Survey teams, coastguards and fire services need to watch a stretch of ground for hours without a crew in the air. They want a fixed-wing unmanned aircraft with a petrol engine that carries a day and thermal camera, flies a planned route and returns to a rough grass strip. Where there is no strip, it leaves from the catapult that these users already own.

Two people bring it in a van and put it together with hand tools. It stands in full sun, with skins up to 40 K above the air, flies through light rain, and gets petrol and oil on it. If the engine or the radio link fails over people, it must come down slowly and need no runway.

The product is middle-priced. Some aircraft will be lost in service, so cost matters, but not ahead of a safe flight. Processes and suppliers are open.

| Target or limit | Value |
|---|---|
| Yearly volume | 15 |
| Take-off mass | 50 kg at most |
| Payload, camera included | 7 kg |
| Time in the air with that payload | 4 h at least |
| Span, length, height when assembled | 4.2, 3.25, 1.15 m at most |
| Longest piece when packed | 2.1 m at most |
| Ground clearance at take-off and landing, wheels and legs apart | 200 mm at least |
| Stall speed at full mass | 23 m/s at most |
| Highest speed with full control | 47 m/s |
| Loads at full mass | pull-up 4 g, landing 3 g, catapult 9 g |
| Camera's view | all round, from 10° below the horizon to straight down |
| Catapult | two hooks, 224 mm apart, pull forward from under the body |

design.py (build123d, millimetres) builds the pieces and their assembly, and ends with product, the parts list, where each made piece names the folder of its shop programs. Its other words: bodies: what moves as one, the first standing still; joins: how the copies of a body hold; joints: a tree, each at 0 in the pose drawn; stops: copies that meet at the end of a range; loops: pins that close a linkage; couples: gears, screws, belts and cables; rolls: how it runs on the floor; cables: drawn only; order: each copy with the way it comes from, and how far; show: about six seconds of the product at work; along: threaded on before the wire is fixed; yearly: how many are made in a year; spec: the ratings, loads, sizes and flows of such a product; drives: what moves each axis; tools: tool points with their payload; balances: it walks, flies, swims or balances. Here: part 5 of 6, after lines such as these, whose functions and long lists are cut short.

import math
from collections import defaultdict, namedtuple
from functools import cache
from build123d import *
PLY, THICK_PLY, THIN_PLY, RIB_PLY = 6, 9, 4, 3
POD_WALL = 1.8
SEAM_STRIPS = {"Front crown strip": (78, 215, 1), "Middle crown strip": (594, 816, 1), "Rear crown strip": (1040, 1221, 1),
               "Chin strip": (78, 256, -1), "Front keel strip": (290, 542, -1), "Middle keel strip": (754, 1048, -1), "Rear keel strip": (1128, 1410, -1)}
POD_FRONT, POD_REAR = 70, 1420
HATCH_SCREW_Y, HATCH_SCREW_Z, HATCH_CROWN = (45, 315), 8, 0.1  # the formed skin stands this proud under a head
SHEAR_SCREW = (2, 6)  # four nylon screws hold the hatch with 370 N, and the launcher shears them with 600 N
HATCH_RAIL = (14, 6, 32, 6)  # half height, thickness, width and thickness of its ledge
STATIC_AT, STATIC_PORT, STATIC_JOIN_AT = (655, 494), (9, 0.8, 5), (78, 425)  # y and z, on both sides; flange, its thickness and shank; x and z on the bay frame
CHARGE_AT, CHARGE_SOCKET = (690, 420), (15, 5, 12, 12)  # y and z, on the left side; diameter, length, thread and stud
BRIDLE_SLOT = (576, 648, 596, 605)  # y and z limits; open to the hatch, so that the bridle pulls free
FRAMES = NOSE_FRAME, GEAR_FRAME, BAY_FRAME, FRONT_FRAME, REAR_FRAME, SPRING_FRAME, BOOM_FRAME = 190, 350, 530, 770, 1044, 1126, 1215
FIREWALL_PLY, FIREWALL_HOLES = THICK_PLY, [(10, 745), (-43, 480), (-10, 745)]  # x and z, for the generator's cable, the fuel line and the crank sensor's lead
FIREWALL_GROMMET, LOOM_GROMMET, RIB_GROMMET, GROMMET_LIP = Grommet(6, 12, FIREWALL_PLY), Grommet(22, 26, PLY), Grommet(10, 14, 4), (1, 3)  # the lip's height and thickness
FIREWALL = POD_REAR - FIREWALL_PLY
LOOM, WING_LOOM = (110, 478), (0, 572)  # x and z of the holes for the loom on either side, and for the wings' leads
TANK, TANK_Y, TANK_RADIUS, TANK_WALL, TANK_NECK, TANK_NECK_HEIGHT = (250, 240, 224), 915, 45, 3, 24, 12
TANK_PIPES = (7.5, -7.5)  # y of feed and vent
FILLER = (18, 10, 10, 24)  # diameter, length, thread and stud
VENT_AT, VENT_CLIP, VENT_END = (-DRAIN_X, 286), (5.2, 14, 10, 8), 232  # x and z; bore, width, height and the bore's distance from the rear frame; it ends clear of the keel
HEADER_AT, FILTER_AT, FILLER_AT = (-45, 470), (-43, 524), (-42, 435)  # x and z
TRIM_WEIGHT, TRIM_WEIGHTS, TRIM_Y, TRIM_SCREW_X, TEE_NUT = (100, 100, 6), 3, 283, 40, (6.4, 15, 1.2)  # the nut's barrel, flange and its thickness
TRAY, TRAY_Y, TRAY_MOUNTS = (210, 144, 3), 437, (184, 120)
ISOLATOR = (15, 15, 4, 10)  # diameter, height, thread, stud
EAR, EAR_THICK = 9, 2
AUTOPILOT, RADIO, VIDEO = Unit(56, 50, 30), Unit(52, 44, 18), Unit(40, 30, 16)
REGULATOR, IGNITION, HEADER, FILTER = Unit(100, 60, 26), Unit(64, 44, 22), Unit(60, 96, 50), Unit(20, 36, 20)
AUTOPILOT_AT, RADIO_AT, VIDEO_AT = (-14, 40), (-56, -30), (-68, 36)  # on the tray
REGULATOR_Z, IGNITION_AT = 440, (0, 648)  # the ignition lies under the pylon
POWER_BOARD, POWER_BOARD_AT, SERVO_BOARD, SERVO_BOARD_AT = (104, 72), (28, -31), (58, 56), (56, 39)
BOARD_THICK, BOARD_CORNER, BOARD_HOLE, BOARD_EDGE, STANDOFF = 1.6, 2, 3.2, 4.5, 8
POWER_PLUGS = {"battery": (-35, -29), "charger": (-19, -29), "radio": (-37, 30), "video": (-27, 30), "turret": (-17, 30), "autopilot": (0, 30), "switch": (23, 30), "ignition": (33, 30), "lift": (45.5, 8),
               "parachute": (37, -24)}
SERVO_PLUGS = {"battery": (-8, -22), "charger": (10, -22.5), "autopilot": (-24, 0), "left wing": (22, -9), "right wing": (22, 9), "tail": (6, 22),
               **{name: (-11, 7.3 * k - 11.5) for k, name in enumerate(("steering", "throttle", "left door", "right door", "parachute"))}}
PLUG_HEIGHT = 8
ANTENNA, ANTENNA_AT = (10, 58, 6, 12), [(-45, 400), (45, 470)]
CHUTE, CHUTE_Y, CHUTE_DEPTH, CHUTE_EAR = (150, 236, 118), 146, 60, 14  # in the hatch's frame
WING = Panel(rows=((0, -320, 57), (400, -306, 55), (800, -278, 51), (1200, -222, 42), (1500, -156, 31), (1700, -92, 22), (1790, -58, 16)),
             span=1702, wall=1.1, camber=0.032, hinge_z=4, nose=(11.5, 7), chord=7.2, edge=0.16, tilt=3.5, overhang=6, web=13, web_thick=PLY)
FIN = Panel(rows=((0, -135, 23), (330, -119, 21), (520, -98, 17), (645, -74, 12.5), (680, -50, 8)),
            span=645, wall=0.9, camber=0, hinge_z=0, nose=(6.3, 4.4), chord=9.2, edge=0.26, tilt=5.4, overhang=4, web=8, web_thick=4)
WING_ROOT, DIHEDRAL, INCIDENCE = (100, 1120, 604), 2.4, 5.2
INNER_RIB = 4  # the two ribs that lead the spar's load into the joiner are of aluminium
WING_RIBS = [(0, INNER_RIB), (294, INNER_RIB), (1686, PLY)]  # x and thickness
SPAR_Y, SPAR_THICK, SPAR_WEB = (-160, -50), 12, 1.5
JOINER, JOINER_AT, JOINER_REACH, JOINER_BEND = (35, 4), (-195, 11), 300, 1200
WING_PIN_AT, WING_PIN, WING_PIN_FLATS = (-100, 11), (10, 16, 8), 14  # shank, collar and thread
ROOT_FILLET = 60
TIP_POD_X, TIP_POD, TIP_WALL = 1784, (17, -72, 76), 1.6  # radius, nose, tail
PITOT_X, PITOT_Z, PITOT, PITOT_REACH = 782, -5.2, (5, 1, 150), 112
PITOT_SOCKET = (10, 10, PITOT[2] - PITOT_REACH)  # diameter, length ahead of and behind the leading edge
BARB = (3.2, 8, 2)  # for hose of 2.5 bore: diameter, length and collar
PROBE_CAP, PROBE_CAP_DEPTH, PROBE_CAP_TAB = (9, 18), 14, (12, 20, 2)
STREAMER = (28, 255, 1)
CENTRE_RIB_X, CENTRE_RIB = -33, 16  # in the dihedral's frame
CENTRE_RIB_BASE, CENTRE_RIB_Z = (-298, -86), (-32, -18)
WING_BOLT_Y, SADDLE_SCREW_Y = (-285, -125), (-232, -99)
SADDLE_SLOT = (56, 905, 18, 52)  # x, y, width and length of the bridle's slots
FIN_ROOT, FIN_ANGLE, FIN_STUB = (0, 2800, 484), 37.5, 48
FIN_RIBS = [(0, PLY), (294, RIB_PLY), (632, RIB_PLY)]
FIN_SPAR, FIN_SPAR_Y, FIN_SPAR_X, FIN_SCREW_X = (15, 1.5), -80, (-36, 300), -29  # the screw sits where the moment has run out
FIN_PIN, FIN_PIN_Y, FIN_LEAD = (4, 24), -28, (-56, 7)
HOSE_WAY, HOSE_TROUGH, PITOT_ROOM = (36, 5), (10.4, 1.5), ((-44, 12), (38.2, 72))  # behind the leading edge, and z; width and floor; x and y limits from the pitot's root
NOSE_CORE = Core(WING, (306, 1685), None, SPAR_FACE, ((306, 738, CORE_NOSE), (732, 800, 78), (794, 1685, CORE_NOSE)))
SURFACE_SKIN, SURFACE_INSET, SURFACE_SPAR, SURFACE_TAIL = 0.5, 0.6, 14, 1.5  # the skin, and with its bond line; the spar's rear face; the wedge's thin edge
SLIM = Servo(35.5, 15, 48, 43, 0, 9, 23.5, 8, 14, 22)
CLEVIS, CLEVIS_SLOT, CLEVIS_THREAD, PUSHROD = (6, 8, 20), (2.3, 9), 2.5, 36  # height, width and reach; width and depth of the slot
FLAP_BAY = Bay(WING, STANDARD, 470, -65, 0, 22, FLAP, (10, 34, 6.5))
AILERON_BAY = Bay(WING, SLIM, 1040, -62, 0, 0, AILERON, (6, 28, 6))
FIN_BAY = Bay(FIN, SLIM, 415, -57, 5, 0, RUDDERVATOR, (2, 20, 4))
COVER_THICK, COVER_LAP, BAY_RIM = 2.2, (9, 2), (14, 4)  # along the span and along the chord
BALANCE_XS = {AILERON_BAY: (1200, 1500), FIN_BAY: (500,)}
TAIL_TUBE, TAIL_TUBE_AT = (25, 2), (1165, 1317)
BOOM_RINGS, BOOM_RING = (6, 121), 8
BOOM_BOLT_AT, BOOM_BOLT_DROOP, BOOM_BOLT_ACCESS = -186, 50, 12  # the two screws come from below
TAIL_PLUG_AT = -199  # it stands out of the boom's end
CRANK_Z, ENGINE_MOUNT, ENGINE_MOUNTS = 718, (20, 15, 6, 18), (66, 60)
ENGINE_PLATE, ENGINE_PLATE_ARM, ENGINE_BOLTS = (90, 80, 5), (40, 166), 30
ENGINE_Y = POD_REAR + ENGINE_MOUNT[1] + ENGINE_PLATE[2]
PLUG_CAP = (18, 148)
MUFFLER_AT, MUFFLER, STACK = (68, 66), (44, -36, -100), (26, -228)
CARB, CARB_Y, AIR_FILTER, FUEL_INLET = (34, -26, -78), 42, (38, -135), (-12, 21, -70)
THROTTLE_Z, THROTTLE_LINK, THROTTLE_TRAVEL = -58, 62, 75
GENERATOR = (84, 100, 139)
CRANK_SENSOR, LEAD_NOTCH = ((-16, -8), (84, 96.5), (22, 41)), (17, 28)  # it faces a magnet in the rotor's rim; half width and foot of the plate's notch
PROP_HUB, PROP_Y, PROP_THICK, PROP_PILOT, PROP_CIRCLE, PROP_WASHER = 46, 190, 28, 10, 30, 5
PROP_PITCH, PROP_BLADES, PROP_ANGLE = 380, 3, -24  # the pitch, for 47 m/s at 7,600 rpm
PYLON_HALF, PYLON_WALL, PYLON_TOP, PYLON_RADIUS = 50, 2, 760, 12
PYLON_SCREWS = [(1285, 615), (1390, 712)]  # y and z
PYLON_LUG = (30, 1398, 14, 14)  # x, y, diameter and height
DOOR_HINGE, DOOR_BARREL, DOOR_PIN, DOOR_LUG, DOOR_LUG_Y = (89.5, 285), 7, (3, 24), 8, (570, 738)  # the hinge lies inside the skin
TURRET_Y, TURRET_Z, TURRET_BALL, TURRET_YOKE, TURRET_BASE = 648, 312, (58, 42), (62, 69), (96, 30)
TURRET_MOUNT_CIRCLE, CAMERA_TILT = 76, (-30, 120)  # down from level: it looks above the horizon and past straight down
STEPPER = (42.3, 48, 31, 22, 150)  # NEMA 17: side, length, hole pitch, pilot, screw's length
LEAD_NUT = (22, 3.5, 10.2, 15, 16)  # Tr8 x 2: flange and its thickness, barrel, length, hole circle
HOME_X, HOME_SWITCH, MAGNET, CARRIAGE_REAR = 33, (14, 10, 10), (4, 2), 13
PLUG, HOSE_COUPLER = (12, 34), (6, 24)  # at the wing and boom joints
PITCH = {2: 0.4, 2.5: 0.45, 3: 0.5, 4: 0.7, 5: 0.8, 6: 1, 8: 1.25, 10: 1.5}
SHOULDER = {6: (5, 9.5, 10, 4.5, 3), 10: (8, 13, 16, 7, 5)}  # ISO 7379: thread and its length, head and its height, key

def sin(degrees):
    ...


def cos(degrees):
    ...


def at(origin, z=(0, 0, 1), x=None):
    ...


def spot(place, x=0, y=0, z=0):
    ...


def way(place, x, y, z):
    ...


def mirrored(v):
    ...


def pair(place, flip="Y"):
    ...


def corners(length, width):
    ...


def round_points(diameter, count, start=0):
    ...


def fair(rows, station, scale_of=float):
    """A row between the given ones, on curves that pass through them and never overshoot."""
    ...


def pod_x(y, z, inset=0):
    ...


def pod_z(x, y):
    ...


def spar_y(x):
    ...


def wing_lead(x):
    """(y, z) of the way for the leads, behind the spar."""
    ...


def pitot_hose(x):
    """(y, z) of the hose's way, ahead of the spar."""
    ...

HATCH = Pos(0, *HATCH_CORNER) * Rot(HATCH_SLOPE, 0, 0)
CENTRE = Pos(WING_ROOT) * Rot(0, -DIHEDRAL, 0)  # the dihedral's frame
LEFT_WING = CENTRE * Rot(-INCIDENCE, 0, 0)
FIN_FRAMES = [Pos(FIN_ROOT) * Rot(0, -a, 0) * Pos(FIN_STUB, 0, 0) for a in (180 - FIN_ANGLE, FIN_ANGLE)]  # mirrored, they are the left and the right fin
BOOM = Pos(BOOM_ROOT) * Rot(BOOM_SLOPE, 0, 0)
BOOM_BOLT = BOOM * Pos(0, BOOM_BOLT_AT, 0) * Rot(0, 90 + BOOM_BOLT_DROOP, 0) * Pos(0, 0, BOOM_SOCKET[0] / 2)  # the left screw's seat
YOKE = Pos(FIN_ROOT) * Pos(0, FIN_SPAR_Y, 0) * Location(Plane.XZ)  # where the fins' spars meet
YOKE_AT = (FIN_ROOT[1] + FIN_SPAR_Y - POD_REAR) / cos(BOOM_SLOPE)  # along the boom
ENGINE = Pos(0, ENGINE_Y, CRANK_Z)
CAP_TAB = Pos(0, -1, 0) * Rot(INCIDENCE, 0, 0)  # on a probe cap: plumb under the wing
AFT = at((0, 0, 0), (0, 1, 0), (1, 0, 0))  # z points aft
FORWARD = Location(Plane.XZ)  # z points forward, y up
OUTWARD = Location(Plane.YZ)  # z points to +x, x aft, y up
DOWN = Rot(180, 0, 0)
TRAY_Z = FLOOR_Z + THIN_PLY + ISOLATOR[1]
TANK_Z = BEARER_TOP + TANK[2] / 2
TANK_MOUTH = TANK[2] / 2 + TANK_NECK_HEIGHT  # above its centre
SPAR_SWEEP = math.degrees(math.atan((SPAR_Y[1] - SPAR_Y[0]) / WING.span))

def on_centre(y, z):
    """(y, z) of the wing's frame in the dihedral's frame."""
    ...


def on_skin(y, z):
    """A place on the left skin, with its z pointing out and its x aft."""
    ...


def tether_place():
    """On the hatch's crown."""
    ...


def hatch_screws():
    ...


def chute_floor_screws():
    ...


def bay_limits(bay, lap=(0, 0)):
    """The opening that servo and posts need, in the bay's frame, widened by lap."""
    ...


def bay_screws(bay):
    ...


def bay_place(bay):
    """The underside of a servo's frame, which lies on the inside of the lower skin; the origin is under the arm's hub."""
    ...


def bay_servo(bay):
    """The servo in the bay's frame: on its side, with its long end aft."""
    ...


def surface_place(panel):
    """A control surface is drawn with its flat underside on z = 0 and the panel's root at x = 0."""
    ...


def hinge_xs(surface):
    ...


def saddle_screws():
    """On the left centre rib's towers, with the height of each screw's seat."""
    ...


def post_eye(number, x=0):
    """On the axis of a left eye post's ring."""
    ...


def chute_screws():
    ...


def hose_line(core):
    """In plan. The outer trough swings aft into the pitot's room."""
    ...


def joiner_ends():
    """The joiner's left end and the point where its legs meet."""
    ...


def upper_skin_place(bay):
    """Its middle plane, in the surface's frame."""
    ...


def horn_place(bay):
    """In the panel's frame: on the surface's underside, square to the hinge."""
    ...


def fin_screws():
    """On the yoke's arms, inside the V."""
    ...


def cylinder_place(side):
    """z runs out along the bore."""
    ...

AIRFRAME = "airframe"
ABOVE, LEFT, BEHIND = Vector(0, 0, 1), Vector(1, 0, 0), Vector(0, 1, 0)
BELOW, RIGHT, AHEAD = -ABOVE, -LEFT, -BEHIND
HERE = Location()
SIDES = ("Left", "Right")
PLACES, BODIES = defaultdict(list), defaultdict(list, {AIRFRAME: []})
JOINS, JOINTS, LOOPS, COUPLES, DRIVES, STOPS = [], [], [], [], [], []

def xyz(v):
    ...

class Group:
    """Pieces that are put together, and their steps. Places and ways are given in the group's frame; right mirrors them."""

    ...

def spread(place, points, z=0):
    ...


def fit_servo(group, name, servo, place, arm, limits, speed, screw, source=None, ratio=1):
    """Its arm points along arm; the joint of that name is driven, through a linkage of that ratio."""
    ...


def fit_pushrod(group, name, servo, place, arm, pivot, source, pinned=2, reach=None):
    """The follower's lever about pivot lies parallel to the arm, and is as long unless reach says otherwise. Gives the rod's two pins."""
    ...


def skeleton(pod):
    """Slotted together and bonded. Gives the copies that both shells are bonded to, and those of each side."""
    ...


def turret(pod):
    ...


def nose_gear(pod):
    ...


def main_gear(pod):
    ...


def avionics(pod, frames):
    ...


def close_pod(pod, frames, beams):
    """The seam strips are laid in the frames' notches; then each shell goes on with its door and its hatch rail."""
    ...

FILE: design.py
def fit_post(group, place, proud=0):
    """An eye post inside the skin, and its screw from outside."""
    group.screw("Eye post", [place * Pos(0, 0, -POD_WALL - 0.1) * DOWN], 20)
    group.screw("Button screw M4x8, nylon patch lock", [place * Pos(0, 0, proud)])


def cap_probe(group, probe, tip):
    cap = group.put("Probe cap", tip, AHEAD, 30, "X", press=[probe])
    group.put("Streamer", tip * CAP_TAB * Pos(0, STREAMER[2], 10 - PROBE_CAP_TAB[1]) * FORWARD, BELOW, 30, "X", sew=[cap])


def parachute(pod):
    pack = pod.aside("parachute", HATCH * Pos(0, 0, HATCH_RAIL[3] - HATCH_RAIL[0]))
    pack.put("Parachute floor")
    pack.put("Parachute", Pos(0, CHUTE_Y, THICK_PLY), ABOVE, 80)
    pack.screw("Button screw M4x20", spread(HERE, chute_screws(), THICK_PLY + EAR_THICK))
    pack.lock(4, [place * DOWN for place in spread(HERE, chute_screws())])
    pod.take(pack, way(HATCH, *ABOVE), 250)
    pod.screw("Floor screw", spread(pack.frame, [(side * x, y) for side in (1, -1) for x, y in chute_floor_screws()], THICK_PLY))
    lid = pod.aside("hatch")
    lid.put("Hatch", HATCH)
    fit_post(lid, tether_place() * Pos(0, 0, -0.05), HATCH_CROWN + 0.05)
    pod.take(lid, way(HATCH, *ABOVE), 200)
    for place in (place for screw in hatch_screws() for place in pair(screw)):
        pod.screw("Shear screw", [place * Pos(0, 0, HATCH_CROWN)])


def power_plant(pod):
    engine = pod.aside("engine", ENGINE)
    engine.put("Engine plate", FORWARD)
    arm = Vector(cos(THROTTLE_TRAVEL / 2), 0, sin(THROTTLE_TRAVEL / 2))
    servo = Pos(0, 0, THROTTLE_Z - THROTTLE_LINK) * at((0, 0, 0), BEHIND, ABOVE)
    engine.joint("throttle", AIRFRAME, Pos(0, CARB_Y, THROTTLE_Z) * AFT, (0, THROTTLE_TRAVEL))
    fit_servo(engine, "throttle", SLIM, servo, arm, (0, THROTTLE_TRAVEL), 200, "Button screw M3x6, thread lock")
    case, crank = engine.copy("Engine"), engine.copy("Crankshaft", AFT, body="propeller")
    parts = [case, crank, engine.copy("Generator stator", AFT), engine.copy("Generator rotor", AFT, body="propeller"), engine.copy("Air filter", Pos(0, CARB_Y, 0)),
             engine.copy("Throttle lever", at((0, 0, THROTTLE_Z), BEHIND, arm), body="throttle")]
    for side in (1, -1):
        parts += [engine.copy("Muffler", Pos(side * MUFFLER_AT[0], MUFFLER_AT[1], 0)), engine.copy("Plug cap", cylinder_place(side))]
    engine.step(parts, BEHIND)
    engine.screw("Cap screw M5x16, thread lock", spread(FORWARD, corners(ENGINE_BOLTS, ENGINE_BOLTS), ENGINE_PLATE[2]))
    fit_pushrod(engine, "throttle", SLIM, servo, arm, (0, SLIM.plane, THROTTLE_Z), LEFT)
    mounts = spread(FORWARD, corners(*ENGINE_MOUNTS))
    engine.screw("Engine mount", [mount * Pos(0, 0, ENGINE_PLATE[2]) for mount in mounts])
    for mount in mounts:
        engine.put("Lock nut M6", mount * DOWN, BEHIND, 14)
    pod.take(engine, BEHIND, 80)
    pod.lock(6, [ENGINE * mount * Pos(0, 0, ENGINE_Y - FIREWALL) for mount in mounts])
    pod.put("Pylon", HERE, ABOVE, 200)
    for side in SIDES:
        pod.within(right=side == "Right").screw("Tapping screw", [Pos(PYLON_HALF, y, z) * OUTWARD for y, z in PYLON_SCREWS])
    engine.joint("propeller", AIRFRAME, Pos(0, PROP_Y, 0) * AFT)
    DRIVES.append({"joint": "propeller", "by": [case, crank], "rated": 6.3, "peak": 7, "speed": 8000 * 6})


def propeller(pod):
    hub = pod.within(ENGINE * Pos(0, PROP_Y, 0) * AFT, body="propeller")
    hub.put("Propeller", Rot(0, 0, PROP_ANGLE - 90))
    hub.put("Propeller washer", Pos(0, 0, PROP_THICK / 2) * Rot(0, 0, PROP_ANGLE - 90))
    hub.screw("Cap screw M5x45, thread lock", spread(Rot(0, 0, PROP_ANGLE - 90), round_points(PROP_CIRCLE, 6), PROP_THICK / 2 + PROP_WASHER), 50)


def fit_surface(panel, name, bay, web, pieces, limits, speed):
    """Surface, servo and pushrod. A positive angle lowers the trailing edge."""
    title, kind, cover = pieces
    hinge_z, arm = bay.panel.hinge_z, Vector(0, sin(bay.rake), -cos(bay.rake))
    surface = panel.aside(name, body=name)
    sandwich = surface.within(surface_place(bay.panel))
    lower = sandwich.put(f"Lower {kind} skin", Pos(0, 0, SURFACE_SKIN / 2), flip="Z")
    spar = sandwich.put(f"{title} spar", flip="X", glue=[lower])
    core = sandwich.put(f"{title} core", flip="X", glue=[lower, spar])
    sandwich.put(f"Upper {kind} skin", upper_skin_place(bay), flip="Z", glue=[spar, core])
    surface.put(f"{kind.capitalize()} horn", horn_place(bay), BELOW, 20, "Z", glue=[spar, core])
    for x in BALANCE_XS.get(bay, ()):
        surface.put("Balance weight", horn_place(bay._replace(x=x)), BELOW, 20, "Z", glue=[lower, spar])
    for x in hinge_xs(bay.surface):
        surface.step([surface.copy("Hinge tongue", Pos(x, 0, hinge_z), "X", glue=[spar]), surface.copy("Hinge fork", Pos(x, 0, hinge_z), "X", AIRFRAME, glue=[web])], AHEAD, 40)
    panel.take(surface, BEHIND, 40)
    panel.joint(name, AIRFRAME, at((bay.x, 0, hinge_z), RIGHT), limits)

    lid, servo = panel.aside(f"{name} servo"), bay_place(bay) * bay_servo(bay)
    lid.put(cover, bay_place(bay), flip="X")
    fit_servo(lid, name, bay.servo, servo, arm, (-limits[1], -limits[0]), speed, "Tapping screw", way(bay_place(bay), *ABOVE))
    panel.take(lid, way(bay_place(bay), *BELOW), 40)
    panel.screw("Cover screw", spread(bay_place(bay) * DOWN, [(x, -y) for x, y in bay_screws(bay)], COVER_THICK))
    fit_pushrod(panel, name, bay.servo, servo, arm, (bay.x, 0, hinge_z), BELOW)


def web_place(panel):
    return Pos(0, -panel.web - panel.web_thick / 2, 0) * FORWARD


def wing(side):
    half, lower_case = Group(f"{side.lower()} wing", LEFT_WING, side == "Right"), side.lower()
    skin = half.put(f"{side} lower wing skin", flip="X")
    web = half.put("Wing rear web", web_place(WING), flip="Z", glue=[skin])
    places = [Pos(x + thick / 2, 0, 0) * OUTWARD for x, thick in WING_RIBS]
    tip_rib = half.put("Tip rib", places[2], flip="Z", glue=[skin, web])
    beam = half.aside(f"{lower_case} spar")
    spar = beam.put("Main spar", Pos(0, SPAR_Y[0], 0) * Rot(0, 0, SPAR_SWEEP) * FORWARD, flip="Z", glue=[skin])
    joiner_rib = beam.put("Joiner rib", places[1], RIGHT.rotate(Axis.Z, SPAR_SWEEP), 320, "Z", glue=[skin, web, spar])
    half.take(beam, ABOVE)
    for name, bay in (("Flap servo frame", FLAP_BAY), ("Aileron servo frame", AILERON_BAY)):
        half.put(name, bay_place(bay) * Pos(*(sum(limits) / 2 for limits in bay_limits(bay))), glue=[skin])
    ribs = [half.put("Root rib", places[0], RIGHT, flip="Z", glue=[skin, web, spar]), joiner_rib]
    for way_of in (wing_lead, pitot_hose):
        half.screw("Rib grommet", [Pos(sum(WING_RIBS[1]), *way_of(WING_RIBS[1][0])) * OUTWARD], press=ribs[1:])
    half.put("Wing pin", Pos(0, *WING_PIN_AT) * OUTWARD, RIGHT, 30)
    half.lock(8, [Pos(INNER_RIB, *WING_PIN_AT) * OUTWARD])
    cores = [half.put(f"{side} {name} core", flip="X", glue=[skin, behind]) for name, behind in (("nose", spar), ("root nose", spar), ("rear", web), ("root rear", web))]
    half.put("Joiner sleeve", Pos(0, *JOINER_AT) * Rot(0, 0, -90), RIGHT, 320, "Z", glue=ribs)
    for name, way_of in (("Connector", wing_lead), ("Hose coupler", pitot_hose)):
        half.put(name, Pos(INNER_RIB / 2, *way_of(0)) * OUTWARD, RIGHT, 30, glue=ribs[:1])
    lead = Pos(PITOT_X, fair(WING.rows, PITOT_X)[0], PITOT_Z)
    socket = half.put("Pitot socket", lead, flip="X", glue=cores[:1])
    tip_of_probe = lead * Pos(0, -PITOT_REACH, 0)
    probe = half.put("Pitot tube", tip_of_probe, AHEAD, 70, "X", glue=[socket])
    half.step([half.copy("Hose barb", tip_of_probe * Pos(0, PITOT[2], 0) * AFT, glue=[probe])], path=[BEHIND * 12, ABOVE * 60])
    upper = half.put(f"{side} upper wing skin", flip="X", glue=[skin, web, spar, *cores, *ribs, tip_rib])
    tip = half.put(f"{side} wing tip", HERE, LEFT, 30, "X", glue=[skin, upper])
    half.put(f"{side} light", Pos(TIP_POD_X, TIP_POD[1] + 6, WING.hinge_z) * FORWARD, AHEAD, 20, glue=[tip])
    half.put("Root fillet", Pos(ROOT_FILLET / 2, 0, 0) * OUTWARD, BEHIND, 20, "Z", glue=[web])
    fit_surface(half, f"{lower_case} flap", FLAP_BAY, web, (f"{side} flap", "flap", f"{side} flap cover"), (0, 45), 30)
    fit_surface(half, f"{lower_case} aileron", AILERON_BAY, web, (f"{side} aileron", "aileron", f"{side} aileron cover"), (-20, 15), 250)
    cap_probe(half, probe, tip_of_probe * Rot(0, DIHEDRAL, 0))
    return half


def wings(pod):
    centre = pod.aside("wing centre")
    joiner = centre.put("Wing joiner", Pos(joiner_ends()[1]))
    rib = Pos(CENTRE_RIB_X + CENTRE_RIB / 2, 0, 0)
    for side in SIDES:
        centre.within(CENTRE, side == "Right").put("Centre rib", rib * OUTWARD, LEFT, 360, "Z", glue=[joiner])
    pod.take(centre, ABOVE, 120)
    for side in SIDES:
        half = pod.within(CENTRE, side == "Right")
        half.screw("Cap screw M8x25, thread lock", [rib * Pos(0, y, CENTRE_RIB_Z[1]) for y in WING_BOLT_Y], 90)
        half.take(wing(side), LEFT, JOINER_REACH + 20)
        half.lock(8, [Pos(CENTRE_RIB_X, *on_centre(*WING_PIN_AT)) * OUTWARD * DOWN])
    pod.put("Saddle", HERE, ABOVE, 100)
    for (screw, height), length in zip(saddle_screws(), (20, 12)):
        for place in pair(screw):
            pod.screw(f"Cap screw M4x{length}, thread lock", [place * Pos(0, 0, height)])


def fin(side, frame):
    """The two fins are alike: the left one has its servo cover above, the right one below."""
    half = Group(f"{side.lower()} fin", frame, right=True)
    skin = half.put("Servo fin skin", flip="X")
    web = half.put("Fin rear web", web_place(FIN), flip="Z", glue=[skin])
    ribs = [half.put(f"Fin {name} rib", Pos(x + thick / 2, 0, 0) * OUTWARD, flip="Z", glue=[skin, web]) for name, (x, thick) in zip(("root", "middle", "tip"), FIN_RIBS)]
    half.put("Fin spar", at((0, FIN_SPAR_Y, 0), BEHIND, ABOVE), RIGHT, 320, "Z", glue=ribs[:2])
    half.put("Fin pin", Pos(-FIN_PIN[1] / 2, FIN_PIN_Y, 0) * OUTWARD, RIGHT, 30, glue=ribs[:1])
    half.put("Fin servo frame", bay_place(FIN_BAY), flip="X", glue=[skin])
    cores = [half.put(f"Fin {name} core", flip="X", glue=[skin]) for name in ("nose", "rear", "outer")]
    upper = half.put("Plain fin skin", flip="X", glue=[skin, web, *ribs, *cores])
    half.put("Fin tip", HERE, LEFT, 30, "X", glue=[skin, upper])
    fit_surface(half, f"{side.lower()} ruddervator", FIN_BAY, web, ("Ruddervator", "ruddervator", "Fin servo cover"), (-25, 25), 250)
    return half


def tail(pod):
    boom = pod.aside("boom", BOOM)
    ring = lambda s: Pos(0, s, 0) * AFT
    cone = boom.put("Tapered tube", AFT)

    end = boom.aside("boom end")
    thin = end.put("Tail tube")
    end.put("Reducing ring", ring(TAIL_TUBE_AT[0]), AHEAD, glue=[thin, cone])
    boom.take(end, AHEAD, TAIL_TUBE_AT[1] + 20)
    root = boom.aside("boom root")
    thick = root.put("Boom tube")
    plug = root.put("Boom plug", ring(BOOM_BOLT_AT), AHEAD, glue=[thick])
    root.put("Connector", ring(TAIL_PLUG_AT), AHEAD, glue=[plug])
    for name, s in zip(("Front boom ring", "Rear boom ring"), BOOM_RINGS):
        root.put(name, ring(s), BEHIND, 140, glue=[thick, cone])
    boom.take(root, AHEAD, 160)

    nose = boom.put("Junction nose", HERE, BEHIND, 130, glue=[thin])
    yoke = boom.put("Tail yoke", BOOM.inverse() * YOKE, BEHIND, glue=[thin])
    boom.screw("Spring pin 4x30", [Pos(0, YOKE_AT, 0) * OUTWARD], 35, press=[yoke, thin])
    boom.put("Tail junction", HERE, way(BOOM.inverse(), *BEHIND), glue=[yoke, nose])
    for side, frame in zip(SIDES, FIN_FRAMES):
        Group(boom.name, frame, True, steps=boom.steps).take(fin(side, frame), LEFT, 60)
    for place in fin_screws():
        boom.screw("Button screw M3x6, thread lock", [BOOM.inverse() * place])
    pod.take(boom, way(BOOM, *BEHIND), 240)
    for place in pair(BOOM_BOLT):
        pod.screw("Button screw M5x12, thread lock", [place], 60)


def lay_out():
    pod = Group("aircraft")
    frames, beams = skeleton(pod)
    turret(pod)
    nose_gear(pod)
    avionics(pod, frames)
    close_pod(pod, frames, beams)
    main_gear(pod)
    power_plant(pod)
    parachute(pod)
    wings(pod)
    tail(pod)
    propeller(pod)
    return pod.steps


ORDER = lay_out()


# ---------------------------------------------------------------- Pieces

GREY = "#77787a paint"
ENGINE_UNIT = "aero motor, two-stroke opposed twin petrol engine 70 cm3, 5.4 kW, 6.3 N m, with mufflers, Hall crank sensor and 150 W ring generator"
TURRET_UNIT = "stabilised day and thermal camera gimbal 115, direct motors 0.4 N m with encoders and slip ring, video output and serial command port, 9 to 18 V 15 W"

LIFT_UNIT = "lead screw stepper motor NEMA 17 x 48 with encoder, Tr8 x 2, 150 long, 0.55 N m"
STANDARD_UNIT = "digital servo 40 x 20, metal gears, potentiometer, 7.4 V, 3.2 N m, with arm"
SLIM_UNIT = "digital wing servo 36 x 15, metal gears, potentiometer with feedback lead, 7.4 V, 2.2 N m, with arm"
STRONG_UNIT = "brushless digital servo 40 x 20, steel gears, potentiometer, 7.4 V, 5.5 N m, with sprung servo saver arm that yields at 4.5 N m"
# At the nose wheel this strut holds 210 N extended and 300 N at the end of its travel, before the buffer's share
STRUT_UNIT = "progressive oil-damped gas spring with eyes 6/15 and end buffer, stroke 15, length 105, 350 N rising to 875 N"
STOPPER_UNIT = "screw-expanded tank stopper, FKM, with weighted pickup, vent and level probe"


def both(*names):
    return [f"{side} {name}" for name in names for side in SIDES]


def made(material, finish, *names, **more):
    return {name: {"folder": name.lower().replace(" ", "_"), "material": material, "finish": finish, **more} for name in names}


def bought(name, material, finish, grams, *threads, **more):
    return {"bought": name, "material": material, "finish": finish, "grams": grams, **({"threads": list(threads)} if threads else {}), **more}


def thread(d, start, end, male=False, pitch=None):
    return {"male": male, "d": d, "pitch": pitch or PITCH[d], "from": xyz(start), "to": xyz(end)}


def tapped(d, points, top, bottom):
    return [thread(d, (x, y, top), (x, y, bottom)) for x, y in points]


def stud(d, top, bottom, pitch=None):
    return thread(d, (0, 0, top), (0, 0, bottom), True, pitch)


def fasteners():
    """Their names give their sizes."""
    standards = {"Cap screw": "ISO4762", "Button screw": "ISO7380", "Lock nut": "ISO10511", "Nut": "ISO4032", "Washer": "ISO7089"}
    return {name: {"bought": f"{standard} {name.removeprefix(kind).split(',')[0].strip()}"} for name in PLACES for kind, standard in standards.items() if name.startswith(kind + " M")}


def shoulder_screw(d, length, grams):
    size, reach = SHOULDER[d][:2]
    return {f"Shoulder screw {d}x{length}": bought(f"ground shoulder bolt {d} x {length} with M{size} thread, 12.9", "alloy steel 12.9", "blackened steel", grams, stud(size, -length, -length - reach))}


PIECES = {
    **made("PPSU", GREY, *both("pod shell", "upper wing skin", "lower wing skin"), "Hatch", "Plain fin skin", "Servo fin skin"),
    **made("PA12", GREY, *both("belly door", "wing tip", "flap cover", "aileron cover"), "Nose cone", "Saddle", "Saddle tail", "Pylon", "Root fillet", "Pitot socket",
           "Tail junction", "Junction nose", "Fin tip", "Fin servo cover"),
    **made("PA12", "dark grey plastic", *both("hatch rail", "front hatch lip", "rear hatch lip", "door rail"), "Turret carriage", "Fin servo frame", "Cone bracket"),
    **made("PA12", "#d8c3a0 paint", "Radome"),
    **made("PPSU", "dark grey plastic", *SEAM_STRIPS),
    **made("foam", "#d8cfae plastic", *both("root nose core", "root rear core", "nose core", "rear core", "flap core", "aileron core"),
           "Fin nose core", "Fin rear core", "Fin outer core", "Ruddervator core"),
    **made("phenolic laminate", GREY, *(f"{side} {kind} skin" for kind in ("flap", "aileron", "ruddervator") for side in ("Upper", "Lower"))),
    **made("spruce", GREY, *both("flap spar", "aileron spar"), "Ruddervator spar"),
    **made("plywood", "plywood", "Nose frame", "Gear frame", "Bay frame", "Front frame", "Rear frame", "Spring frame", "Boom frame", "Longeron", "Tank bearer", "Equipment floor",
           "Battery tray", "Parachute floor", "Tip rib", "Wing rear web", "Flap servo frame",
           "Aileron servo frame", "Fin root rib", "Fin middle rib", "Fin tip rib", "Battery stop", "Tower cheek"),
    **made("plywood", GREY, "Firewall"),
    **made("aluminium 7075-T6", GREY, "Main spring"),
    **made("aluminium 7075-T6", "aluminium", "Main spar", "Wing joiner", "Nose leg", "Knuckle", "Nose fork", "Centre rib", "Fin spar", "Root rib", "Joiner rib",
           "Fin rear web", "Tail tube", "Tail yoke"),
    **made("aluminium 6061-T6", "aluminium", "Wing rail", "Gear mount", "Nose deck", "Boom socket", "Boom tube", "Reducing ring", "Boom plug", "Joiner sleeve", "Main hub", "Nose hub",
           "Bearing spacer", "Wheel spacer", "Strut spacer", "Strut collar", "Steering arm", "Leg sleeve", "Engine plate", "Propeller washer", "Avionics tray",
           "Flap horn", "Aileron horn", "Ruddervator horn", "Nose probe", "Front boom ring", "Rear boom ring", "Launch plate"),
    **made("aluminium 5052-H32", "aluminium", "Lift frame", "Heat shield"),
    **made("stainless steel 304", "stainless steel", "Pitot tube", "Wing pin"),
    **made("alloy steel 42CrMo4", "zinc steel", "Main axle"),
    **made("alloy steel 42CrMo4", "chrome", "Guide rod"),
    **made("alloy steel 42CrMo4", "dark grey paint", "Catapult pin"),
    **made("mild steel S235", "zinc steel", "Trim weight", "Nose weight"),
    **made("mild steel S235", GREY, "Balance weight"),
    **made("HDPE", "white plastic", "Fuel tank"),
    **made("fabric", "#8c1414 fabric", "Streamer"),
    **made("FR4", "green", "Power board", "Servo board"),
    **fasteners(),
    "Tapping screw": {"bought": "TAPPING 2.9x9.5"},
    "Floor screw": {"bought": "TAPPING 2.9x16"},
    "Cover screw": {"bought": "TAPPING 2.2x9.5"},
    "Pushrod": {"bought": f"ROD M3x{PUSHROD}"},
    "Insert M2": {"bought": "INSERT M2x4"},
    "Insert M3": {"bought": "INSERT M3x4"},
    "Magnet": {"bought": "MAGNET {}x{}".format(*MAGNET)},
    "Door pin": {"bought": "ISO2338 {}x{}".format(*DOOR_PIN)},
    "Fin pin": {"bought": "ISO2338 {}x{}".format(*FIN_PIN)},
    "Bearing inner ring": {"bought": "BEARING 6000"},
    "Bearing outer ring": {"bought": "BEARING 6000"},
    "Main switch": bought("locking toggle switch M6 x 0.75, two poles, off-on-on, 28 V 5 A", "brass", "chrome", 7, stud(6, 6, 0, 0.75)),
    "Switch nut": {"bought": "ISO4035 M6x0.75"},
    "Left light": {"bought": "LED 5", "finish": "#b02020 plastic"},
    "Right light": {"bought": "LED 5", "finish": "#20a040 plastic"},
    **shoulder_screw(6, 50, 15), **shoulder_screw(6, 16, 7), **shoulder_screw(10, 50, 45),
    **{f"Spring pin 4x{n}": bought(f"slotted spring pin ISO 8752 4 x {n}", "spring steel", "oiled spring steel", 1.3) for n in (20, 24, 30)},
    "Shear screw": bought("nylon button screw M2 x 6", "PA6", "grey plastic", 0.05, stud(SHEAR_SCREW[0], 0, -SHEAR_SCREW[1])),
    "Standoff": bought("male-female hexagon standoff M3 x 8 + 6, brass", "brass", "brass", 1.8, stud(3, 0, -6), *tapped(3, [(0, 0)], STANDOFF, STANDOFF - 6)),
    "Tee nut": bought("pronged tee nut M5 x 4, flange 15", "zinc steel", "zinc steel", 2, *tapped(5, [(0, 0)], -THIN_PLY, TEE_NUT[2])),
    "Leg bush": bought("flanged plain bush 18 x 20 x 17, flange 26, plastic", "filled PA6", "dark grey plastic", 1.8),
    "Guide bush": bought("flanged plain bush 8 x 10 x 10, flange 15, plastic", "filled PA6", "dark grey plastic", 0.6),
    "Engine mount": bought("rubber buffer mount 20 x 15 M6, two studs 18 mm, chloroprene", "zinc steel", "black", 21, stud(6, 0, -ENGINE_MOUNT[3]), stud(6, ENGINE_MOUNT[1], ENGINE_MOUNT[1] + ENGINE_MOUNT[3])),
    "Isolator": bought("rubber buffer mount 15 x 15 M4, stud 10 mm and tapped hole", "zinc steel", "black", 9, stud(4, 0, -ISOLATOR[3]), *tapped(4, [(0, 0)], ISOLATOR[1], ISOLATOR[1] - 6)),
    "Standard servo": bought(STANDARD_UNIT, "aluminium", "black plastic", 64),
    "Standard servo arm": bought(STANDARD_UNIT, "aluminium", "aluminium", 4),
    "Steering servo": bought(STRONG_UNIT, "aluminium", "black plastic", 82),
    "Steering servo arm": bought(STRONG_UNIT, "aluminium", "aluminium", 12),
    "Slim servo": bought(SLIM_UNIT, "aluminium", "black plastic", 40),
    "Slim servo arm": bought(SLIM_UNIT, "aluminium", "aluminium", 3),
    "Clevis": bought("heavy clevis M3, aluminium", "aluminium", "aluminium", 1.7, thread(3, (CLEVIS[2], 0, 0), (CLEVIS_SLOT[1], 0, 0)), *tapped(CLEVIS_THREAD, [(0, 0)], -CLEVIS_SLOT[0] / 2, -CLEVIS[1] / 2)),
    "Clevis pin": bought("shoulder pin 3 x 8 with M2.5 thread, thread lock", "stainless steel 304", "stainless steel", 0.6, stud(CLEVIS_THREAD, -(CLEVIS[1] + CLEVIS_SLOT[0]) / 2, -CLEVIS[1])),
    "Hinge fork": bought("hinge point 3.2, aluminium with steel pin", "aluminium", "aluminium", 0.8),
    "Hinge tongue": bought("hinge point 3.2, aluminium with steel pin", "aluminium", "aluminium", 0.5),
    "Probe cap": bought("silicone cover for 5 mm pitot tubes, with tab", "silicone rubber", "black rubber", 2),
    **{f"{name} grommet": bought("grommet {} x {} for a {} mm wall, {}".format(*size, grade), f"rubber {grade}", "black rubber", 2)
       for name, size, grade in (("Firewall", FIREWALL_GROMMET, "FKM"), ("Loom", LOOM_GROMMET, "NBR"), ("Rib", RIB_GROMMET, "NBR"))},
    "Main tyre": bought("microcellular rubber tyre 155 x 40", "rubber", "black rubber", 230),
    "Nose tyre": bought("microcellular rubber tyre 110 x 34", "rubber", "black rubber", 105),
    "Gas spring tube": bought(STRUT_UNIT, "mild steel S235", "black paint", 38),
    "Gas spring rod": bought(STRUT_UNIT, "steel C45", "chrome", 18),
    "Gas spring buffer": bought(STRUT_UNIT, "rubber NBR", "black rubber", 1),
    "Engine": bought(ENGINE_UNIT, "aluminium", "aluminium", 1450, *(thread(5, (x, 0, z), (x, 13, z)) for x, z in corners(ENGINE_BOLTS, ENGINE_BOLTS))),
    "Crankshaft": bought(ENGINE_UNIT, "steel", "aluminium", 480, *tapped(5, round_points(PROP_CIRCLE, 6, PROP_ANGLE - 90), PROP_Y - PROP_THICK / 2, PROP_Y - PROP_THICK / 2 - 14)),
    "Generator stator": bought(ENGINE_UNIT, "steel", "copper", 240),
    "Generator rotor": bought(ENGINE_UNIT, "steel", "black paint", 190),
    "Throttle lever": bought(ENGINE_UNIT, "steel", "zinc steel", 8),
    "Air filter": bought(ENGINE_UNIT, "PA6", "black plastic", 25),
    "Muffler": bought(ENGINE_UNIT, "aluminium", "aluminium", 130),
    "Plug cap": bought(ENGINE_UNIT, "PA6", "black plastic", 25),
    "Propeller": bought("three-blade carbon pusher propeller 600 x 380 pitch, 8000 rpm", "carbon fibre", "#55565a paint", 260),
    "Tapered tube": bought("roll-wrapped tapered carbon tube 75 to 35 x 1200, wall 2, plies at 0 and 45 degrees", "carbon fibre", GREY, 620),
    "Turret base": bought(TURRET_UNIT, "aluminium", "dark grey paint", 260, *tapped(4, round_points(TURRET_MOUNT_CIRCLE, 3, -90), TURRET_YOKE[1] + 1 + TURRET_BASE[1], TURRET_YOKE[1] - 10 + TURRET_BASE[1])),
    "Turret yoke": bought(TURRET_UNIT, "aluminium", "dark grey paint", 240),
    "Camera ball": bought(TURRET_UNIT, "aluminium", "dark grey paint", 600),
    "Camera window": bought(TURRET_UNIT, "glass", "clear", 3),
    "Lift motor": bought(LIFT_UNIT, "steel", "black paint", 370, *tapped(3, corners(STEPPER[2], STEPPER[2]), 0, -4.5)),
    "Lead screw": bought(LIFT_UNIT, "stainless steel 304", "stainless steel", 55),
    "Lead nut": bought(LIFT_UNIT, "brass", "brass", 14, *tapped(3, round_points(LEAD_NUT[4], 4), 0, LEAD_NUT[1])),
    "Avionics battery": bought("lithium battery pack 14.8 V 6 Ah, with protection board, remote switch input and thermistor", "lithium cells", "#203a70 plastic", 600),
    "Servo battery": bought("lithium battery pack 7.4 V 12 Ah, with protection board, remote switch input and thermistor", "lithium cells", "#b0a020 plastic", 600),
    "Battery strap": bought("webbing strap 20 mm", "fabric", "black fabric", 8, flexible=True),
    "Tank strap": bought("webbing strap 20 mm", "fabric", "black fabric", 25, flexible=True),
    "Autopilot": bought("autopilot with inertial unit, compass, barometer and air data sensors, gimbal port and speed input, 5 V 4 W", "aluminium", "#a02820 paint", 130),
    "Command radio": bought("command and telemetry radio 900 MHz, 9 to 18 V 6 W", "aluminium", "aluminium", 75),
    "Video transmitter": bought("video transmitter 2.3 GHz, 9 to 18 V 10 W", "aluminium", "black paint", 45),
    "Generator regulator": bought("generator rectifier with ground supply input and two chargers, 16.8 V and 8.4 V, 150 W", "aluminium", "black paint", 230),
    "Ignition module": bought("twin capacitor ignition module with sensor input and speed output, 6 to 14.4 V 5 W", "aluminium", "aluminium", 170),
    "Antenna": bought("stub antenna with M6 stud", "PA6", "black plastic", 14, stud(ANTENNA[2], 0, -ANTENNA[3])),
    "Satellite antenna": bought("active satellite patch antenna 36 x 9", "ceramic", "black plastic", 25),
    "Connector": bought("push-pull connector 12 mm, 8 pins, keyed, plug and socket", "brass", "chrome", 18),
    "Hose clip": bought("hose clip 5 mm with bonding base", "PA6", "black plastic", 1),
    "Hose coupler": bought("straight push-in coupler for 4 mm hose, slim", "brass", "chrome", 3),
    "Header tank": bought("header tank 0.25 litre with three ports, central pickup and low-level switch", "HDPE", "white plastic", 70),
    "Fuel filter": bought("fuel filter 10 micron, 3 mm barbs", "aluminium", "aluminium", 20),
    "Filler valve": bought("fuel filler valve M10, self-sealing", "aluminium", "aluminium", 14, stud(FILLER[2], 0, -FILLER[3])),
    "Tank stopper": bought(STOPPER_UNIT, "rubber FKM", "black rubber", 20),
    "Stopper clamp": bought(STOPPER_UNIT, "aluminium", "aluminium", 60),
    "Hose barb": bought("barb for hose of 2.5 bore, with 2.9 shank", "stainless steel 304", "stainless steel", 0.8),
    "Static port": bought("flush static port 9 with barb", "aluminium", "aluminium", 0.6),
    "Hose branch": bought("Y connector for hose of 2.5 bore", "PA6", "black plastic", 1.2),
    "Eye post": bought("eye post M4 with 7 mm eye", "aluminium", "aluminium", 1.6, *tapped(4, [(0, 0)], 0, 7.5)),
    "Home switch": bought("Hall-effect home switch, potted, 5 V", "PA6", "black plastic", 3),
    "Charge socket": bought("T-coded power panel socket M12 x 1 with sealing cap, 4 pins, 63 V 12 A", "brass", "chrome", 10, stud(CHARGE_SOCKET[2], 0, -CHARGE_SOCKET[3], 1)),
    "Socket nut": bought("panel nut M12 x 1", "brass", "chrome", 1.5, thread(CHARGE_SOCKET[2], (0, 0, 0), (0, 0, 3), pitch=1)),
    "Parachute": bought("recovery parachute for 50 kg, packed in its 600 N spring launcher with servo release, two supply inputs and a watchdog of its own", "nylon", "#d06018 fabric", 1800),
}


# ---------------------------------------------------------------- Cables, hoses and cords

LANES = [*round_points(12, 7), (0, 0)]  # in a loom grommet


def cable(d, finish, *points):
    """A point is on the airframe, unless it comes with a body's name."""
    return {"d": d, "finish": finish, "through": [[p[0], xyz(p[1])] if isinstance(p, list) else [AIRFRAME, xyz(p)] for p in points]}


def wire(d, *points):
    return cable(d, "black rubber", *points)


def plug(name, on_servo_board=False, rise=22):
    """Up out of a plug on one of the boards."""
    centre, plugs = (SERVO_BOARD_AT, SERVO_PLUGS) if on_servo_board else (POWER_BOARD_AT, POWER_PLUGS)
    top = Vector(centre) + Vector(plugs[name]) + Vector(0, TRAY_Y, TRAY_Z + TRAY[2] + STANDOFF + BOARD_THICK)
    return [top + ABOVE * 0.5, top + ABOVE * PLUG_HEIGHT, top + ABOVE * rise]


def loom(lane, stations, side=1):
    """Along the wall from the bay frame aft, through the frames' holes and past the tank. Each cable has a lane of its own, but the two batteries' switch leads share one."""
    dx, dz = LANES[lane]
    x, wide = LOOM[0], TANK[0] / 2 + 13
    run = [(x, BAY_FRAME - 14), (x, BAY_FRAME + 20), (x, FRONT_FRAME - 20), (x + 2, FRONT_FRAME + 12), (wide - 8, TANK_Y - 104), (wide, TANK_Y - 65), (wide, TANK_Y + 65), (wide - 8, TANK_Y + 104),
           (x + 1, REAR_FRAME - 2), (x - 4, REAR_FRAME + 16), (80, SPRING_FRAME), (50, BOOM_FRAME)]
    return on_side(side, [(x - 14 + dx, BAY_FRAME - 42 + dz, 424), *((u + dx, y, LOOM[1] + dz) for u, y in run[:stations])])


def wing_loom(lane):
    """Aft through the top of the front frame."""
    return [Vector(WING_LOOM[0] + LANES[lane][0], y, WING_LOOM[1] + LANES[lane][1]) for y in (FRONT_FRAME - 22, FRONT_FRAME - 4, FRONT_FRAME + 10, FRONT_FRAME + 26)]


def through_post(number, side):
    return on_side(side, [post_eye(number, x) for x in (-12, -3, 3, 12)])


def on_side(side, points):
    return [p if side > 0 else mirrored(p) for p in map(Vector, points)]


def along_span(way_of, xs, dy=0, dz=0):
    return [Vector(x, *way_of(x)) + Vector(0, dy, dz) for x in xs]


def servo_tail(bay):
    """Into the bottom of a servo's case."""
    return [spot(bay_place(bay) * bay_servo(bay), 0, 3 - bay.servo.width / 2, -bay.servo.down - back) for back in (16, 0)]


def wing_cables(side):
    in_wing = lambda points: on_side(side, [spot(LEFT_WING, *p) for p in points])
    inner, outer = ([Vector(INNER_RIB / 2 + way_out * (PLUG[1] / 2 + gap), *wing_lead(0)) for gap in (0, 25)] for way_out in (-1, 1))
    lead_lane, hose_lane = (1, 6) if side > 0 else (3, 4)
    past_servo = [Vector(AILERON_BAY.x + dx, spar_y(AILERON_BAY.x + dx) + 12, 14) for dx in (-50, 10)]
    past_rail = on_side(side, [(LOOM[0], BAY_FRAME + 44, 526)])
    through_rib = [WING_RIBS[1][0] + dx for dx in (-10, 14)]
    to_servo = lambda bay, dy: [servo_tail(bay)[0] + Vector(-14, dy, 0), *servo_tail(bay)]
    light = [Vector(TIP_POD_X - 10, *wing_lead(WING_RIBS[-1][0])), Vector(TIP_POD_X, -45, WING.hinge_z), Vector(TIP_POD_X, TIP_POD[1] + 10, WING.hinge_z)]
    lead, (inner_end, bend, outer_end) = fair(WING.rows, PITOT_X)[0], map(Vector, hose_line(NOSE_CORE))
    trough = [tuple(start + (end - start) * share)[:2] for start, end, shares in ((outer_end, bend, (0.15, 0.6, 1)), (bend, inner_end, (0.1, 0.4, 0.7))) for share in shares]
    hose = [*((PITOT_X - inboard, lead + PITOT_SOCKET[2] + BARB[2] + aft, PITOT_Z + up) for inboard, aft, up in ((0, 0, 0), (0, BARB[1], 0), (6, 19, 2), (20, 21, 7))),
            *((*p, HOSE_WAY[1]) for p in trough), *along_span(pitot_hose, [*through_rib[::-1], 150, 14, -10]), (-45, *pitot_hose(0))]
    return [
        wire(5, *plug("left wing" if side > 0 else "right wing", True, 34), *loom(0, 2, side), *past_rail, *through_post(0, side), *wing_loom(lead_lane),
             *on_side(side, [(36, TANK_Y - 30, 578), (42, 965, 590)]), *in_wing(inner[::-1])),
        wire(3, *in_wing([*outer, *along_span(wing_lead, [*through_rib, 375], dy=3), *to_servo(FLAP_BAY, -20)])),
        wire(3, *in_wing([*outer, *along_span(wing_lead, [*through_rib, 560, 800, 945], dy=-1, dz=-2.5), *to_servo(AILERON_BAY, -6)])),
        wire(2, *in_wing([*outer, *along_span(wing_lead, [*through_rib, 560, 800], dy=-2, dz=2.5), *past_servo, *along_span(wing_lead, [1120, 1400, 1677, 1701]), *light])),
        cable(4, "clear", *in_wing(hose), *wing_loom(hose_lane)[::-1], *on_side(side, [(90, 620, 510)]), *loom(2, 2, side)[::-1], (AUTOPILOT_AT[0] + 20 * side, 492, 412), autopilot_top(8 * side, 15)),
    ]


def autopilot_top(x, y):
    return Vector(AUTOPILOT_AT[0] + x, TRAY_Y + AUTOPILOT_AT[1] + y, TRAY_Z + TRAY[2] + AUTOPILOT.height)


def unit_top(centre, unit, y=0):
    top = Vector(centre[0], TRAY_Y + centre[1] + y, TRAY_Z + TRAY[2] + unit.height)
    return [top + ABOVE * 20, top]


def fin_cable(frame, x):
    run = [Vector(u, FIN_LEAD[0], 0) for u in (14 - FIN_STUB, -10, 20, FIN_RIBS[1][0] - 12, FIN_RIBS[1][0] + 15)] + servo_tail(FIN_BAY)
    boom = [(0, TAIL_PLUG_AT + PLUG[1] / 2, 0), (x, 0, 0), (x, TAIL_TUBE_AT[0], 0), (x, YOKE_AT - 12, 5), (x, YOKE_AT + 8, 5), (x, YOKE_AT + 20, 7)]
    return wire(2.5, *(spot(BOOM, *p) for p in boom), *(mirrored(spot(frame, *p)) for p in run))


def plug_lead(side):
    lug_x, lug_y, _, lug_height = PYLON_LUG
    cap, top = spot(ENGINE * cylinder_place(side), 30, 0, PLUG_CAP[1] - 9), PYLON_TOP + lug_height
    inside = [(16, FIREWALL - 12, IGNITION_AT[1] + IGNITION.width / 2), (20, lug_y - 2, 700), (lug_x, lug_y, PYLON_TOP - 14),
              (lug_x, lug_y, PYLON_TOP), (lug_x, lug_y, top - 3), (lug_x + 1, lug_y + 1, top + 4), (lug_x + 16, lug_y + 14, top + 14)]
    return cable(5, "#b8b4a8 fabric", *on_side(side, inside), cap + Vector(-side * 30, -25, 36), cap + ABOVE * 12, cap)


def bridle(side, x):
    """From the parachute out through the shell, over the wing root and down to the joiner."""
    y, z, slot_x, slot_y = sum(BRIDLE_SLOT[:2]) / 2 - 2 * x, sum(BRIDLE_SLOT[2:]) / 2, SADDLE_SLOT[0] + x, SADDLE_SLOT[1]
    over = lambda u, v: (u, v, pod_z(u, v) + 4.5)
    run = [spot(HATCH, 40 + x, CHUTE_Y + CHUTE[1] / 2, 20), (60 + x, y - 35, z - 18), (pod_x(y, z) - 14, y - 8, z), (pod_x(y, z) + 9, y + 6, z + 1), over(96 + x, 680), over(91 + x, 725), over(85 + x, 765),
           (78 + x, 800, 655), (68 + x, 850, 666), (slot_x, slot_y - 16, 667), (slot_x, slot_y + 8, 657), (slot_x, slot_y + 18, joiner_ends()[1].Z + JOINER[0] / 2 + 3)]
    return cable(6, "#e8e2cc fabric", *on_side(side, run))


def fuel_lines():
    """Fuel is filled into the header tank's foot, and drives its air out at the top, through the main tank to the vent. The engine draws from the header's middle."""
    feed, vent = (Vector(0, TANK_Y + y, TANK_Z + TANK_MOUTH + 15) for y in TANK_PIPES)
    header, filter_at = Vector(HEADER_AT[0], BOOM_FRAME + PLY + HEADER.height - 12, HEADER_AT[1]), Vector(FILTER_AT[0], POD_REAR + 12, FILTER_AT[1])
    top, foot, outlet, carburettor = header + ABOVE * HEADER.width / 2, header + BELOW * HEADER.width / 2, header + BEHIND * 12, spot(ENGINE, *FUEL_INLET)
    filler, eye = Vector(FILLER_AT[0], POD_REAR - FILLER[3], FILLER_AT[1]), mirrored(post_eye(1))
    lines = [[feed, feed + Vector(0, 10, 16), (-4, TANK_Y + 70, 584), (-12, REAR_FRAME - 8, 572), (-18, REAR_FRAME + 16, 570), (-48, SPRING_FRAME, 552), (eye.X, BOOM_FRAME - 8, eye.Z),
              *through_post(1, -1), eye + Vector(12, 34, -14), top + Vector(-3, 4, 16), top],
             [outlet, outlet + BEHIND * 25, *firewall_way(1), filter_at + Vector(0, 4, -32), filter_at + BELOW * FILTER.width / 2],
             [filler, filler + AHEAD * 30, foot + Vector(0, 40, -24), foot + Vector(0, 6, -18), foot],
             [vent, vent + Vector(-4, 2, 16), (-18, TANK_Y + 30, 590), (-20, TANK_Y + 95, 556), *((VENT_AT[0], REAR_FRAME - 4.5, z) for z in (510, 470, 400, 360)),
              *((VENT_AT[0], REAR_FRAME - VENT_CLIP[3], z) for z in (325, VENT_AT[1] + 10, VENT_END))]]
    sleeved = [filter_at + ABOVE * FILTER.width / 2, filter_at + ABOVE * 40, carburettor + Vector(-18, -22, -36), carburettor + Vector(-4, -12, -6), carburettor]  # in a glass and silicone fire sleeve
    return [*(cable(5, "#d8c030 plastic", *line) for line in lines), cable(8, "black rubber", *sleeved)]


def static_hoses():
    """The ports on both sides are joined, so that a side slip cancels out."""
    x, z = STATIC_JOIN_AT
    port = [spot(on_skin(*STATIC_AT), z=-depth) for depth in (4, 4 + BARB[1], 34)]
    branch = lambda dx: [(x + dx, BAY_FRAME + PLY + 6 + aft, z) for aft in (28, BARB[1], 0)]
    return [cable(4, "clear", *port, (96, 615, 445), *branch(4)), cable(4, "clear", *on_side(-1, port), (0, 630, 492), (62, 600, 450), *branch(-4)),
            cable(4, "clear", (x, BAY_FRAME, z), (x, BAY_FRAME - BARB[1], z), (x - 16, 505, z), autopilot_top(4, 22) + ABOVE * 30, autopilot_top(0, 20))]


def turret_cables():
    """Supply, video and commands, each with a bight for the lift's stroke."""
    def run(k):
        foot = Vector(-TURRET_BASE[0] / 2 * cos(9 * k), TURRET_Y + TURRET_BASE[0] / 2 * sin(9 * k), TURRET_Z + TURRET_YOKE[1] + 16)
        return [(-50 - 6 * k, BAY_FRAME - 20, 396), (-60 - 6 * k, BAY_FRAME + 12, 385), (-72 - 6 * k, 590, 470), ["turret lift", foot + Vector(-28, 0, 30)], ["turret lift", foot]]

    return [wire(5, *plug("turret", rise=36), *run(0)), wire(3, *unit_top(VIDEO_AT, VIDEO, 16)[::-1], *run(1)), wire(3, autopilot_top(-12, 20), autopilot_top(-14, 22) + ABOVE * 14, *run(-1))]


def engine_cables():
    """The generator's and the crank sensor's leads run over the crankcase, 70 mm from the mufflers."""
    top, bottom = (IGNITION_AT[1] + side * IGNITION.width / 2 for side in (1, -1))
    sensor_x, sensor_y = sum(CRANK_SENSOR[0]) / 2, CRANK_SENSOR[1][0]
    return [
        wire(5, (REGULATOR.length / 2, BAY_FRAME + 22, REGULATOR_Z + 20), (90, BAY_FRAME + 60, 470), *loom(4, 12)[3:], (16, 1295, 545), (10, 1350, 650), (10, 1378, 728), *firewall_way(0)[:3],
             *(spot(ENGINE, *p) for p in ((9, -6, 33), (8, 10, 34), (3, 60, 34), (0, GENERATOR[1] - 3, 32.5)))),
        wire(3, *(spot(ENGINE, sensor_x, y, z) for y, z in ((sensor_y, 35), (50, 33), (10, 33), (-6, 32))), *firewall_way(2)[2::-1], (-9, 1386, 730), (-6, FIREWALL - 16, 690), (-6, FIREWALL - 16, top)),
        wire(2, (10, FIREWALL - 14, bottom), (10, FIREWALL - 18, 605), (16, 1340, 540), *loom(7, 12)[::-1], autopilot_top(26, 10) + ABOVE * 26, autopilot_top(20, 8)),
    ]


def firewall_way(number):
    x, z = FIREWALL_HOLES[number]
    return [Vector(x, y, z) for y in (FIREWALL - 14, FIREWALL - 3, POD_REAR + 3, POD_REAR + 10)]
